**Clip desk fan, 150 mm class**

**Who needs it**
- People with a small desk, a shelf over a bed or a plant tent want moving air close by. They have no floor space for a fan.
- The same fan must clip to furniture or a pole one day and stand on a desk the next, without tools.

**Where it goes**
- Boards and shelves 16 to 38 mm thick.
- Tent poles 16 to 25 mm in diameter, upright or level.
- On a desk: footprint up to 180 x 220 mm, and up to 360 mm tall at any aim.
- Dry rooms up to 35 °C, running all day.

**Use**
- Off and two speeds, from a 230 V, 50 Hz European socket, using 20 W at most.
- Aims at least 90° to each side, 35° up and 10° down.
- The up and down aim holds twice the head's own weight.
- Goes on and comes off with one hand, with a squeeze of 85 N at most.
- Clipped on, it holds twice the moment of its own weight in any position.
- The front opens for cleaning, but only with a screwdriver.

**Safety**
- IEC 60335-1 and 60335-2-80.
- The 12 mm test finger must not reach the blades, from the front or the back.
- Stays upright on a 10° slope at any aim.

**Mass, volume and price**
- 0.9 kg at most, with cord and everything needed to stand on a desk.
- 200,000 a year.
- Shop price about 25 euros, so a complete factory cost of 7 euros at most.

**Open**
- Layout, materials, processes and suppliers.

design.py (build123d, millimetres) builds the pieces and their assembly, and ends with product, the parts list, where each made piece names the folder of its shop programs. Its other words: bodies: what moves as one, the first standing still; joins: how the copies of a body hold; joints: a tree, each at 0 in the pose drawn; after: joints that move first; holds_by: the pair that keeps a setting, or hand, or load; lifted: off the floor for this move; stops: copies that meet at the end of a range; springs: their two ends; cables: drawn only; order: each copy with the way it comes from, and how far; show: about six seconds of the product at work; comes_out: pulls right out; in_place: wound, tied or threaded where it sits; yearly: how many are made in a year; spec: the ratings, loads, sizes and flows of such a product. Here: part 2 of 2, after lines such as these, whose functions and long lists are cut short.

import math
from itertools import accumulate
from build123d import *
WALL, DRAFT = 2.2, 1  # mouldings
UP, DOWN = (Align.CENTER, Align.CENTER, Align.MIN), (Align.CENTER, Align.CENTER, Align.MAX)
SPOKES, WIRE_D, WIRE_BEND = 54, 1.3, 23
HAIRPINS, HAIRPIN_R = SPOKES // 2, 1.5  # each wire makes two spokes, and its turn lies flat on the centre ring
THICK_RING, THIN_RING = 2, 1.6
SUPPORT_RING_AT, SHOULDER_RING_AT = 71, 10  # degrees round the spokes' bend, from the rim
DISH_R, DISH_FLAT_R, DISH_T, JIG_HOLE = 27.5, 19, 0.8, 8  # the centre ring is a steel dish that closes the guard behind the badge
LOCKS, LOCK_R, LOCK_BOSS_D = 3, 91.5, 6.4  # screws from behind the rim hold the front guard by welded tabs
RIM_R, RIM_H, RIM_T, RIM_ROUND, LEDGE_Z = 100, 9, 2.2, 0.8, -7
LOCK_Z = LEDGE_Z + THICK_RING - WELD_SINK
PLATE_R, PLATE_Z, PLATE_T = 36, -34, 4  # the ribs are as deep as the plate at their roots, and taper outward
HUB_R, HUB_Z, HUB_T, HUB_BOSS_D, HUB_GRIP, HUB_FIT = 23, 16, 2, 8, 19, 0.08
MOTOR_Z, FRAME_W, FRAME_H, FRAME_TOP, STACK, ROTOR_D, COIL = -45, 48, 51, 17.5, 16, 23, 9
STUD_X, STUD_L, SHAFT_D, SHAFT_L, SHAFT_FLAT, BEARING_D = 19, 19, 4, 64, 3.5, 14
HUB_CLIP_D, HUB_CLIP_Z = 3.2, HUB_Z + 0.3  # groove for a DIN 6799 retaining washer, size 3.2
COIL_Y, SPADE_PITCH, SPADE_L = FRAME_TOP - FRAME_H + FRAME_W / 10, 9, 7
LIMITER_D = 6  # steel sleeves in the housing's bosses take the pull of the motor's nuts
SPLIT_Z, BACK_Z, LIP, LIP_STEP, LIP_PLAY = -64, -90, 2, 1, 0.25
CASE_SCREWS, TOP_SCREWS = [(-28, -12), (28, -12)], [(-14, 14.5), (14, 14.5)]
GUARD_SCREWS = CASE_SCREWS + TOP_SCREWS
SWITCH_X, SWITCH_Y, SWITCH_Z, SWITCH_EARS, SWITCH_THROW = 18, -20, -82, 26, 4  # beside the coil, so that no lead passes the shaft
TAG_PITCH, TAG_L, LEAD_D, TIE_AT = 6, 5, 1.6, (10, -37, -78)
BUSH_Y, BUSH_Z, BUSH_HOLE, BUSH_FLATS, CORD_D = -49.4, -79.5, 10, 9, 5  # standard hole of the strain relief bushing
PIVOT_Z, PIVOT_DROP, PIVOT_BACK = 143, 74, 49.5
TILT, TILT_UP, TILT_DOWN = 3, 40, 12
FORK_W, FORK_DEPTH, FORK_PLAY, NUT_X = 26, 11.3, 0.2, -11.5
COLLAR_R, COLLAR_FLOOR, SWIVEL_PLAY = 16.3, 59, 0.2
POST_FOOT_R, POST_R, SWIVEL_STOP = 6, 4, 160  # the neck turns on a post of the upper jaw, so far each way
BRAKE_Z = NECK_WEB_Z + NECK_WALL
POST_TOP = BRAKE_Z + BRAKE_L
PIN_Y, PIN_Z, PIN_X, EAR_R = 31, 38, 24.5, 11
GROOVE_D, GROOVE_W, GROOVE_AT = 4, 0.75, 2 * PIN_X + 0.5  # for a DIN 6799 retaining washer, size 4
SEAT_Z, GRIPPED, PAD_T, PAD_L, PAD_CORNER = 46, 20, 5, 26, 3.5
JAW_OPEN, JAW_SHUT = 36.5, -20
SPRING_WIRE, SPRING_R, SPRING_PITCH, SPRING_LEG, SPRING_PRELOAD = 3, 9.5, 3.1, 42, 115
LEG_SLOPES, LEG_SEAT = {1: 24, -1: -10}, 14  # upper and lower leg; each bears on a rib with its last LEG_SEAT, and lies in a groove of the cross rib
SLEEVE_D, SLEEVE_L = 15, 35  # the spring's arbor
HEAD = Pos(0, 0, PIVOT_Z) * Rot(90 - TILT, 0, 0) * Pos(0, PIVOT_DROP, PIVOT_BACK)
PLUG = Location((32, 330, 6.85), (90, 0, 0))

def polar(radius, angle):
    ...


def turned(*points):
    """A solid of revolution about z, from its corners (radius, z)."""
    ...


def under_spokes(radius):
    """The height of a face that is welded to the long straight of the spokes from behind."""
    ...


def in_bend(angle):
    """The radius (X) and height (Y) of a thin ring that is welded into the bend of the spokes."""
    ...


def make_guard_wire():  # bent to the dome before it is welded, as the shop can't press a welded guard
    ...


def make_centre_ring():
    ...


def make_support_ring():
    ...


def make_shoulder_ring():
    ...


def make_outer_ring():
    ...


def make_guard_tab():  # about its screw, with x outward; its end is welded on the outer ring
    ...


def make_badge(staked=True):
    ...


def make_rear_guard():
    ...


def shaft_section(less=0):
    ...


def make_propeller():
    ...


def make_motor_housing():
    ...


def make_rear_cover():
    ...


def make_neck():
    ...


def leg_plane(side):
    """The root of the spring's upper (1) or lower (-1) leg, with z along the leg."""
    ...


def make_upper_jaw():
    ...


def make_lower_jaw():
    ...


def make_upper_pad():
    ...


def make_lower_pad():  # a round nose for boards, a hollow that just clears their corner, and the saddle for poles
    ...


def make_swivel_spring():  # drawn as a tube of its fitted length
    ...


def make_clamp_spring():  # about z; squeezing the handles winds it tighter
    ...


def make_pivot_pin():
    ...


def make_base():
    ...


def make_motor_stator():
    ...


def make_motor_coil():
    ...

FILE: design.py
def make_motor_brackets():
    a, b = FRAME_W / 2 - 1, ROTOR_D / 2 + 1
    with BuildPart() as brackets:
        with BuildSketch(Plane.XZ):
            Polygon((-a, -2), (-b, -2), (-b, 5), (b, 5), (b, -2), (a, -2), (a, 0), (b + 2, 0), (b + 2, 7), (-b - 2, 7), (-b - 2, 0), (-a, 0), align=None)
        extrude(amount=6.5, both=True)
        add(turned((0, 5), (BEARING_D / 2, 5), (BEARING_D / 2, 12.5), (BEARING_D / 2 - 1.5, 14), (0, 14)))
        mirror(about=Plane.XY.offset(-2 - STACK / 2))
        with Locations((-STUD_X, 0, -STACK - 4), (STUD_X, 0, -STACK - 4)):  # M4 through screws
            Cylinder(2, STACK + 4 + STUD_L, align=UP)
            Cylinder(3.5, 2.8, align=DOWN)
        Cylinder(SHAFT_D / 2 + 0.04, 100, mode=Mode.SUBTRACT)
    return brackets.part

def make_motor_rotor():
    shoulder = HUB_Z - HUB_GRIP - MOTOR_Z
    with BuildPart() as rotor:
        with Locations((0, 0, -2 - STACK / 2)):
            Cylinder(ROTOR_D / 2 - 0.3, STACK + 3)
        with Locations((0, 0, shoulder)):
            Cylinder(SHAFT_D / 2, shoulder + STACK + 20, align=DOWN)
        with BuildSketch(Plane.XY.offset(SHAFT_L)):
            add(shaft_section())
        extrude(amount=shoulder - SHAFT_L)
        with Locations((0, 0, HUB_CLIP_Z - MOTOR_Z)):
            add(washer(HUB_CLIP_D, 2 * SHAFT_D, 0.65), mode=Mode.SUBTRACT)
    return rotor.part


def make_switch_frame():
    with BuildPart() as frame:
        with BuildSketch():
            SlotOverall(SWITCH_EARS + 6, 6)
            with GridLocations(SWITCH_EARS, 0, 2, 1):
                Circle(1.2, mode=Mode.SUBTRACT)
        extrude(amount=0.8)
        Box(19, 7.5, 7, align=UP)
        Box(2 * SWITCH_THROW + 4.6, 4.8, 3, align=UP, mode=Mode.SUBTRACT)
        with Locations((0, 0, 7)):
            with GridLocations(TAG_PITCH, 0, 3, 1):  # high, common, low
                Box(0.6, 2.8, TAG_L, align=UP)
    return frame.part


def make_switch_slider():
    with BuildPart() as slider:
        with Locations((0, 0, 2.95)):
            Box(4.6, 4.6, 15, align=DOWN)
        fillet(slider.faces().sort_by(Axis.Z)[0].edges(), 0.8)
    return slider.part


def make_cord_bushing():
    with BuildPart() as bushing:
        add(turned((0, -8.4), (4.1, -8.4), (5.5, -2.1), (4.9, -2.1), (4.9, 0), (0, 0)))
        Box(20, BUSH_FLATS - 0.2, 20, mode=Mode.INTERSECT)
        with BuildSketch():
            Circle(6.5)
            Rectangle(13, 11.4, mode=Mode.INTERSECT)
        extrude(amount=5.6)
        fillet(bushing.faces().sort_by(Axis.Z)[-1].edges(), 0.8)
        with BuildSketch():
            Circle(CORD_D / 2)
        extrude(amount=10, both=True, mode=Mode.SUBTRACT)
    return bushing.part


def make_plug():  # CEE 7/16 Europlug, 35.3 x 13.7 with two 4 mm pins
    with BuildPart() as plug:
        for z, point, flat, half in ((0, 18, 13, 6.85), (19, 18, 13, 6.85), (34, 9, 5.5, 5), (35, 5, 3, 3.8), (52, 4.4, 2.6, 3)):
            with BuildSketch(Plane.XY.offset(z)) as section:
                Polygon((-point, 0), (-flat, -half), (flat, -half), (point, 0), (flat, half), (-flat, half), align=None)
                fillet(section.vertices(), 2)
        loft(ruled=True)
        with GridLocations(18.6, 0, 2, 1):
            Cylinder(2, 19, align=DOWN)
        fillet(plug.edges().group_by(Axis.Z)[0], 1.4)
    return plug.part


def make_wing_screw():  # M5 x 30
    with BuildPart() as screw:
        Cone(6.5, 5, 8, align=UP)
        with BuildSketch(Plane.XZ):
            with Locations((0, 7)):
                RectangleRounded(24, 10, 4)
        extrude(amount=1.8, both=True)
        Cylinder(2.5, 30, align=DOWN)
    return screw.part


def tapping_screw(d, length):
    with BuildPart() as screw:
        add(turned((0, -length), (0.1 * d, -length), (d / 2, 0.8 * d - length), (d / 2, 0), (0.95 * d, 0), (0.95 * d, 0.48 * d), (0.62 * d, 0.83 * d), (0, 0.83 * d)))
        with Locations((0, 0, 0.83 * d)):
            with PolarLocations(0, 2, angular_range=180):
                Box(d, d / 5, d / 2, align=DOWN, mode=Mode.SUBTRACT)
    return screw.part


def hex_nut(d, flats, height):
    with BuildPart() as nut:
        with BuildSketch():
            RegularPolygon(flats / 2, 6, major_radius=False)
            Circle(d / 2, mode=Mode.SUBTRACT)
        extrude(amount=height)
    return nut.part


def washer(bore, outside, thickness):
    return turned((bore / 2, 0), (outside / 2, 0), (outside / 2, thickness), (bore / 2, thickness))


def shrink_sleeve(width, thickness, length):
    """Shrunk on a tag of these sizes, which stands on z = 0, and on the lead that is soldered to its end."""
    with BuildPart() as sleeve:
        with BuildSketch():
            SlotOverall(width + 1.6, LEAD_D + 0.8)
        extrude(amount=length + 2.5)
        Box(width - 0.04, thickness - 0.04, length, align=UP, mode=Mode.SUBTRACT)
        with Locations((0, 0, length)):
            Cylinder(LEAD_D / 2, 2.5, align=UP, mode=Mode.SUBTRACT)
    return sleeve.part


def make_cable_tie():  # closed round three leads along z, its tail cut off
    bundle = 2.2 * LEAD_D
    with BuildPart() as tie:
        Cylinder(bundle / 2 + 1, 2.5)
        with Locations((0, -bundle / 2 - 2, 0)):
            Box(5, 3.6, 4.7)
        Hole(bundle / 2)
    return tie.part


def retaining_clip(groove, outside, thickness):
    with BuildPart() as clip:
        add(washer(groove, outside, thickness))
        Box(outside, 0.8 * groove, 2, align=(Align.MIN, Align.CENTER, Align.CENTER), mode=Mode.SUBTRACT)
    return clip.part


MOTOR = HEAD * Pos(0, 0, MOTOR_Z)
SWITCH = HEAD * Pos(SWITCH_X, SWITCH_Y, SWITCH_Z) * Rot(0, 0, 90)
BUSH = HEAD * Pos(0, BUSH_Y, BUSH_Z) * Rot(90, 0, 0)
PIN = Pos(0, PIN_Y, PIN_Z)
SPRING = PIN * Rot(LEG_SLOPES[-1], 0, 0) * Rot(0, 90, 0)
CENTRE = HEAD * Pos(0, 0, under_spokes(DISH_FLAT_R))
LOCK_PLACES = [HEAD * place for place in PolarLocations(LOCK_R, LOCKS)]
SPADE_Z, TAG_Z = MOTOR_Z - 2 - STACK - COIL, SWITCH_Z + 7  # roots of the coil's and the switch's tags

if __name__ == "__main__":
    wire, tab, rim_screw, limiter = make_guard_wire(), make_guard_tab(), tapping_screw(2.9, 9.5), washer(4.3, LIMITER_D, PLATE_Z - MOTOR_Z)
    coil_sleeve, switch_sleeve = shrink_sleeve(4.8, 0.8, SPADE_L), shrink_sleeve(2.8, 0.6, TAG_L)
    case_screw, switch_screw, motor_washer = tapping_screw(2.9, 13), tapping_screw(2.2, 6.5), washer(4.3, 9, 0.8)
    motor_nut = hex_nut(4, 7, 3.2) + turned((2, 3.2), (3.3, 3.2), (3.3, 4.5), (2.8, 5), (2, 5))  # with its nylon collar
    assembly = Compound(children=[
        make_base(),  # Base-1
        make_upper_jaw(),  # Upper jaw-1
        make_lower_jaw(),  # Lower jaw-1
        make_upper_pad(),  # Upper pad-1
        make_lower_pad(),  # Lower pad-1
        SPRING * make_clamp_spring(),  # Clamp spring-1
        PIN * Location((PIN_X, 0, 0), (0, 90, 0)) * make_pivot_pin(),  # Pivot pin-1
        PIN * Location((PIN_X - GROOVE_AT, 0, 0), (0, -90, 0)) * retaining_clip(GROOVE_D, 9, 0.7),  # Pin clip-1
        PIN * Location((-SLEEVE_L / 2, 0, 0), (0, 90, 0)) * washer(5.3, SLEEVE_D, SLEEVE_L),  # Spring sleeve-1
        make_neck(),  # Neck-1
        Pos(0, 0, BRAKE_Z) * make_swivel_spring(),  # Swivel spring-1
        Pos(0, 0, POST_TOP) * washer(4.3, 12, 1),  # Swivel washer-1
        Pos(0, 0, POST_TOP + 1) * tapping_screw(3.5, 13),  # Swivel screw-1
        Location((FORK_W / 2, 0, PIVOT_Z), (0, 90, 0)) * make_wing_screw(),  # Wing screw-1
        Location((NUT_X, 0, PIVOT_Z), (0, -90, 90)) * hex_nut(5, 8, 4.7),  # Tilt nut-1
        HEAD * make_motor_housing(),  # Motor housing-1
        HEAD * make_rear_cover(),  # Rear cover-1
        HEAD * make_rear_guard(),  # Rear guard-1
        MOTOR * make_motor_stator(),  # Motor stator-1
        MOTOR * make_motor_coil(),  # Motor coil-1
        MOTOR * make_motor_brackets(),  # Motor brackets-1
        MOTOR * make_motor_rotor(),  # Motor rotor-1
        *[MOTOR * Pos(x, 0) * limiter for x in (-STUD_X, STUD_X)],  # Motor sleeve
        *[HEAD * Pos(x, 0, PLATE_Z) * motor_washer for x in (-STUD_X, STUD_X)],  # Motor washer
        *[HEAD * Pos(x, 0, PLATE_Z + 0.8) * motor_nut for x in (-STUD_X, STUD_X)],  # Motor nut
        *[HEAD * Pos(x, y, PLATE_Z + PLATE_T) * case_screw for x, y in GUARD_SCREWS],  # Guard screw
        *[HEAD * Location((x, y, SPLIT_Z - WALL), (180, 0, 0)) * case_screw for x, y in CASE_SCREWS],  # Cover screw
        SWITCH * make_switch_frame(),  # Switch frame-1
        SWITCH * make_switch_slider(),  # Switch slider-1
        *[SWITCH * Pos(x, 0, 0.8) * switch_screw for x in (-SWITCH_EARS / 2, SWITCH_EARS / 2)],  # Switch screw
        *[HEAD * Location((k * SPADE_PITCH, COIL_Y, SPADE_Z), (180, 0, 0)) * coil_sleeve for k in (-1, 0, 1)],  # Coil sleeve
        *[HEAD * Pos(SWITCH_X, SWITCH_Y + k * TAG_PITCH, TAG_Z) * switch_sleeve for k in (-1, 0, 1)],  # Switch sleeve
        HEAD * Location(TIE_AT, (0, 90, 0)) * make_cable_tie(),  # Cable tie-1
        BUSH * make_cord_bushing(),  # Cord bushing-1
        PLUG * make_plug(),  # Plug-1
        HEAD * make_propeller(),  # Propeller-1
        HEAD * Pos(0, 0, HUB_CLIP_Z) * retaining_clip(HUB_CLIP_D, 7, 0.6),  # Hub clip-1
        *[HEAD * place * wire for place in PolarLocations(0, HAIRPINS, start_angle=90 + 180 / SPOKES)],  # Guard wire
        CENTRE * make_centre_ring(),  # Centre ring-1
        HEAD * Pos(0, 0, in_bend(SUPPORT_RING_AT).Y) * make_support_ring(),  # Support ring-1
        HEAD * Pos(0, 0, in_bend(SHOULDER_RING_AT).Y) * make_shoulder_ring(),  # Shoulder ring-1

        HEAD * Pos(0, 0, LEDGE_Z + THICK_RING / 2) * make_outer_ring(),  # Outer ring-1
        *[place * Pos(0, 0, LOCK_Z) * tab for place in LOCK_PLACES],  # Guard tab
        *[place * Location((0, 0, -RIM_H), (180, 0, 0)) * rim_screw for place in LOCK_PLACES],  # Rim screw
        CENTRE * make_badge(),  # Badge-1
    ])


def at(frame, *point):
    return tuple((frame * Pos(*point)).position)


def way(frame, *direction):
    return tuple(Vector(at(frame, *direction)) - frame.position)


def made(name, material, finish="black plastic", **more):
    return {name: {"folder": name.lower().replace(" ", "_"), "material": material, "finish": finish, **more}}


def bought(name, material, finish, grams, **more):
    return {"bought": name, "material": material, "finish": finish, "grams": grams, **more}


def copies(name, count):
    return [f"{name}-{k + 1}" for k in range(count)]


def lead(colour, points):
    """A wire inside the rear cover, through (place, direction) in the head's frame."""
    return {"d": LEAD_D, "finish": f"{colour} plastic", "through": [["head", at(HEAD, *p), way(HEAD, *d)] for p, d in points]}


def from_switch(k):
    """From a tag of the switch, round its lower end and through the cable tie."""
    y, tip, strand = SWITCH_Y + k * TAG_PITCH, TAG_Z + TAG_L, polar(0.58 * LEAD_D, 120 * k)
    return [((SWITCH_X, y, tip), (0, 0, 1)), ((SWITCH_X + 3.5 + k, y - 2, tip + 4.5 + k / 2), (0.3, -1, 0)), ((SWITCH_X + 3.5 + k, -34, tip + k), (-0.4, -1, -0.6)),
            (Vector(TIE_AT) + (0, -strand.X, strand.Y), (-1, 0, 0))]


def to_coil(k):
    """To a tag of the coil, from behind."""
    return [((k * SPADE_PITCH * 0.8, COIL_Y - 3.5, SPADE_Z - SPADE_L - 6), (0.3 * k, 1, 0)), ((k * SPADE_PITCH, COIL_Y, SPADE_Z - SPADE_L), (0, 0, 1))]


def put(names, direction, travel):
    return {"put": names if isinstance(names, list) else [names], "from": direction, "travel": travel}


MOTOR_NAME = "shaded-pole motor 230 V, 15 W, two speeds, frame 48 x 16, with thermal fuse 115 C and a flatted, grooved shaft"
SWITCH_NAME = "slide switch high-off-low, 250 V 3 A, with fixing ears"
FRONT, REAR, X, Z, BELOW = way(HEAD, 0, 0, 1), way(HEAD, 0, 0, -1), (1, 0, 0), (0, 0, 1), (0, 0, -1)
RINGS = ["Centre ring-1", "Support ring-1", "Shoulder ring-1", "Outer ring-1"]
MOTOR_UNIT = ["Motor stator-1", "Motor coil-1", "Motor brackets-1", "Motor rotor-1"]
WIRES, TABS, COIL_SLEEVES, SWITCH_SLEEVES = copies("Guard wire", HAIRPINS), copies("Guard tab", LOCKS), copies("Coil sleeve", 3), copies("Switch sleeve", 3)

product = {
    "name": "Clip fan with table base",
    "yearly": 200000,
    "pieces": {
        **made("Base", "ABS"), **made("Upper jaw", "ABS"), **made("Lower jaw", "ABS"), **made("Neck", "ABS"),
        **made("Motor housing", "PC-ABS V0"), **made("Rear cover", "PC-ABS V0"),
        **made("Rear guard", "PP"), **made("Propeller", "PP"), **made("Badge", "PP", set=True),
        **made("Upper pad", "rubber NR", "black rubber"), **made("Lower pad", "rubber NR", "black rubber"),
        **made("Clamp spring", "spring steel", "blackened steel"), **made("Swivel spring", "spring steel", "steel"), **made("Pivot pin", "cold-heading steel C10C", "blackened steel"),

        **made("Guard wire", "mild steel S235", "black paint"), **made("Centre ring", "steel DC01", "black paint"),
        **made("Support ring", "mild steel S235", "black paint"), **made("Shoulder ring", "mild steel S235", "black paint"),
        **made("Outer ring", "mild steel S235", "black paint"), **made("Guard tab", "steel DC01", "black paint"),
        "Motor stator": bought(MOTOR_NAME, "electrical steel", "grey steel", 211),
        "Motor coil": bought(MOTOR_NAME, "copper wire", "yellow tape", 97),
        "Motor brackets": bought(MOTOR_NAME, "zinc steel", "zinc steel", 34, threads=[{"male": True, "d": 4, "pitch": 0.7, "from": [x, 0, 0], "to": [x, 0, STUD_L]} for x in (-STUD_X, STUD_X)]),
        "Motor rotor": bought(MOTOR_NAME, "steel", "steel", 54),
        "Switch frame": bought(SWITCH_NAME, "pa66", "black plastic", 3),
        "Switch slider": bought(SWITCH_NAME, "pa66", "black plastic", 0.4),
        "Cord bushing": bought("snap-in strain relief for a 5 mm round cord, panel hole 10 x 9, holds 80 N", "pa6", "black plastic", 1),
        "Plug": bought("moulded two-pin mains lead 2.5 A 250 V, 1.5 m of round cord 2 x 0.5 mm2", "pvc", "black plastic", 56),  # no earth: case and guards, which open only with a screwdriver, keep fingers off the motor's metal
        "Wing screw": bought("wing screw M5 x 30, steel with a plastic grip", "steel", "black plastic", 7, threads=[{"male": True, "d": 5, "pitch": 0.8, "from": [0, 0, 0], "to": [0, 0, -30]}]),
        "Spring sleeve": bought("round nylon spacer 15 x 5.3 x 35", "pa6", "black plastic", 6.2),
        "Swivel washer": bought("large or penny washer ISO7093 M4, 12 x 1, zinc steel", "mild steel", "zinc steel", 0.77),
        "Motor sleeve": bought("compression limiter for M4, 6 x 4.3 x 11, zinc steel", "mild steel", "zinc steel", 1.2),
        "Coil sleeve": bought("heat-shrink sleeve 6.4 x 10, 600 V, 125 C", "polyolefin", "black rubber", 0.1, flexible=True),
        "Switch sleeve": bought("heat-shrink sleeve 4.8 x 8, 600 V, 125 C", "polyolefin", "black rubber", 0.1, flexible=True),
        "Cable tie": bought("nylon wire tie 2.5 wide, 80 N, drawn tight and trimmed", "pa66", "natural white nylon", 0.3),
        "Pin clip": {"bought": "DIN6799 4"}, "Hub clip": {"bought": "DIN6799 3.2"}, "Swivel screw": {"bought": "TAPPING 3.5x13"}, "Tilt nut": {"bought": "ISO4032 M5"},
        "Motor washer": {"bought": "ISO7089 M4"}, "Motor nut": {"bought": "ISO10511 M4"},
        "Guard screw": {"bought": "TAPPING 2.9x13"}, "Cover screw": {"bought": "TAPPING 2.9x13"}, "Switch screw": {"bought": "TAPPING 2.2x6.5"},
        "Rim screw": {"bought": "TAPPING 2.9x9.5", "finish": "blackened steel"},
    },
    "bodies": {
        "base": ["Base-1", "Plug-1"],
        "clamp": ["Upper jaw-1", "Upper pad-1", "Pivot pin-1", "Pin clip-1", "Clamp spring-1", "Spring sleeve-1", "Swivel spring-1", "Swivel washer-1", "Swivel screw-1"],
        "lower jaw": ["Lower jaw-1", "Lower pad-1"],
        "neck": ["Neck-1", "Wing screw-1", "Tilt nut-1"],
        "head": ["Motor housing-1", "Rear cover-1", "Rear guard-1", *MOTOR_UNIT[:3], "Switch frame-1", "Cord bushing-1", "Cable tie-1", *COIL_SLEEVES, *SWITCH_SLEEVES,
                 "Badge-1", *RINGS, *WIRES, *TABS, *copies("Rim screw", LOCKS), *copies("Guard screw", len(GUARD_SCREWS)),
                 *[copy for name in ("Motor sleeve", "Motor washer", "Motor nut", "Cover screw", "Switch screw") for copy in copies(name, 2)]],
        "rotor": ["Motor rotor-1", "Propeller-1", "Hub clip-1"],
        "slider": ["Switch slider-1"],
    },
    "joins": [
        *[[wire, ring, "weld"] for wire in WIRES for ring in RINGS], *[[tab, "Outer ring-1", "weld"] for tab in TABS],  # resistance welds
        ["Badge-1", "Centre ring-1", "stake"], ["Outer ring-1", "Rear guard-1", "snap"], ["Cord bushing-1", "Rear cover-1", "snap"],
        *[[sleeve, "Motor coil-1", "press"] for sleeve in COIL_SLEEVES], *[[sleeve, "Switch frame-1", "press"] for sleeve in SWITCH_SLEEVES],  # shrunk on
        ["Propeller-1", "Motor rotor-1", "press"], ["Hub clip-1", "Motor rotor-1", "snap"], ["Pin clip-1", "Pivot pin-1", "snap"],
        ["Upper pad-1", "Upper jaw-1", "glue"], ["Lower pad-1", "Lower jaw-1", "glue"],
    ],
    "joints": [
        {"name": "unclip", "type": "slide", "on": "base", "moves": "clamp", "at": [0, 0, SEAT_Z], "axis": [0, 1, 0], "range": [0, 140], "comes_out": True, "lifted": True, "holds_by": ["Upper pad-1", "Base-1"]},
        {"name": "jaw", "type": "hinge", "on": "clamp", "moves": "lower jaw", "at": [0, PIN_Y, PIN_Z], "axis": X, "range": [JAW_SHUT, JAW_OPEN], "after": {"unclip": 140}, "lifted": True},
        {"name": "swivel", "type": "hinge", "on": "clamp", "moves": "neck", "at": [0, 0, COLLAR_FLOOR], "axis": Z, "range": [-SWIVEL_STOP, SWIVEL_STOP], "holds_by": ["Neck-1", "Upper jaw-1"]},  # the spring presses the foot on to the collar's floor
        {"name": "tilt", "type": "hinge", "on": "neck", "moves": "head", "at": [0, 0, PIVOT_Z], "axis": [-1, 0, 0], "range": [-TILT_DOWN - TILT, TILT_UP - TILT], "holds_by": ["Neck-1", "Motor housing-1"]},  # the wing screw is slackened for this and tightened again
        {"name": "spin", "type": "hinge", "on": "head", "moves": "rotor", "at": at(MOTOR, 0, 0, 0), "axis": REAR},
        {"name": "speed", "type": "slide", "on": "head", "moves": "slider", "at": at(SWITCH, 0, 0, 0), "axis": way(SWITCH, 1, 0, 0), "range": [-SWITCH_THROW, SWITCH_THROW], "holds_by": ["Switch slider-1", "Switch frame-1"]},
    ],
    "stops": [
        {"joint": "jaw", "at": JAW_SHUT, "between": ["Lower pad-1", "Upper pad-1"]}, {"joint": "jaw", "at": JAW_OPEN, "between": ["Lower jaw-1", "Upper jaw-1"]},
        *[{"joint": "swivel", "at": end, "between": ["Neck-1", "Upper jaw-1"]} for end in (-SWIVEL_STOP, SWIVEL_STOP)],
        *[{"joint": "tilt", "at": end - TILT, "between": ["Motor housing-1", "Neck-1"]} for end in (-TILT_DOWN, TILT_UP)],
        *[{"joint": "speed", "at": end, "between": ["Switch slider-1", "Switch frame-1"]} for end in (-SWITCH_THROW, SWITCH_THROW)],
    ],
    "springs": [{"copy": "Swivel spring-1", "from": ["neck", [0, 0, BRAKE_Z]], "to": ["clamp", [0, 0, POST_TOP]]},
                {"copy": "Clamp spring-1", "from": ["clamp", at(leg_plane(1).location, 0, 0, SPRING_LEG)], "to": ["lower jaw", at(leg_plane(-1).location, 0, 0, SPRING_LEG)]}],
    "cables": [
        {"d": CORD_D, "finish": "black plastic", "through": [  # only 0.3 m of its 1.5 m is drawn
            ["head", at(BUSH, 0, 0, -8), way(BUSH, 0, 0, 1)], ["head", at(BUSH, 0, 0, 7), way(BUSH, 0, 0, 1)], ["base", (0, 61, 126), (0.1, 0.8, -0.55)], ["base", (10, 119, 88), (0.15, 0.85, -0.5)],
            ["base", (20, 177, 57), (0.15, 0.9, -0.42)], ["base", at(PLUG, 0, 0, 52), (0, 1, 0)]]},
        # The leads are hooked into their tags, soldered and sleeved. The slack that lets the cover be tipped open lies behind the coil, and is not drawn
        lead("blue", [((-1, BUSH_Y + 8, BUSH_Z), (0, 1, -0.3)), *to_coil(0)]),  # neutral to the thermal fuse
        lead("brown", [*from_switch(0), ((1, BUSH_Y + 8, BUSH_Z), (0, -1, 0))]),  # live from the cord
        lead("red", from_switch(-1) + to_coil(-1)),  # high: to the tap
        lead("white", from_switch(1) + to_coil(1)),  # low: to the whole winding
    ],
    "order": [
        {"put": ["Base-1"]},
        {"group": "fan", "steps": [
            {"put": ["Upper jaw-1"]}, put("Upper pad-1", BELOW, 50), put("Neck-1", Z, 35), *[put(name, Z, 85) for name in ("Swivel spring-1", "Swivel washer-1", "Swivel screw-1")],
            {"group": "spring", "steps": [{"put": ["Clamp spring-1"]}, put("Spring sleeve-1", X, 40)]}, put("@spring", BELOW, 50),
            {"group": "lower jaw", "steps": [{"put": ["Lower jaw-1"]}, put("Lower pad-1", Z, 35)]}, put("@lower jaw", BELOW, 50),  # a jig winds the spring up with this jaw until the pin is in
            put("Pivot pin-1", X, 60), put("Pin clip-1", BELOW, 20),
            {"group": "head", "steps": [
                {"put": ["Motor housing-1"]}, put(MOTOR_UNIT, REAR, 90), *[put(copies(name, 2), FRONT, 25) for name in ("Motor sleeve", "Motor washer", "Motor nut")], put(COIL_SLEEVES, REAR, 15),
                {"group": "cover", "steps": [{"put": ["Rear cover-1"]}, put(["Switch frame-1", "Switch slider-1"], FRONT, 40), put(copies("Switch screw", 2), FRONT, 30), put("Cord bushing-1", way(BUSH, 0, 0, 1), 15), put(SWITCH_SLEEVES, FRONT, 20)]},
                {"put": ["Cable tie-1"], "in_place": "tied"}, put("@cover", REAR, 30), put(copies("Cover screw", 2), REAR, 40), put("Rear guard-1", FRONT, 60), put(copies("Guard screw", len(GUARD_SCREWS)), FRONT, 50),
                put("Propeller-1", FRONT, 50), put("Hub clip-1", (-1, 0, 0), 10),
                {"group": "front guard", "steps": [  # welded in a jig, and coated before the badge is staked in
                    {"put": RINGS[:3]}, put(WIRES, FRONT, 45), {"group": "rim ring", "steps": [{"put": RINGS[3:]}, put(TABS, FRONT, 10)]}, put("@rim ring", REAR, 10), put("Badge-1", FRONT, 15)]},
                put("@front guard", FRONT, 40), put(copies("Rim screw", LOCKS), REAR, 30)]},
            put("@head", Z, 30), put("Tilt nut-1", (-1, 0, 0), 15), put("Wing screw-1", X, 40)]},
        put("@fan", (0, 1, 0), 140), put("Plug-1", Z, 20),  # the plug comes on the cord, which goes into the cover with its bushing
    ],
    "show": [
        {"move": {"speed": -SWITCH_THROW}, "seconds": 0.4},
        {"move": {"spin": 1080}, "seconds": 1, "steady": True},
        {"move": {"spin": 2880, "swivel": 60}, "seconds": 1.5, "steady": True},
        {"move": {"spin": 4680, "tilt": 30}, "seconds": 1.5, "steady": True},
        {"move": {"spin": 6480, "swivel": 0, "tilt": 0}, "seconds": 1.5, "steady": True},
        {"move": {"spin": 6840, "speed": 0}, "seconds": 0.5},
    ],
    "spec": {"volts": 230, "watts": 15, "ip": 20, "size": [200, None, 320], "loads": [{"joint": "jaw", "newtons": 80}]},
}
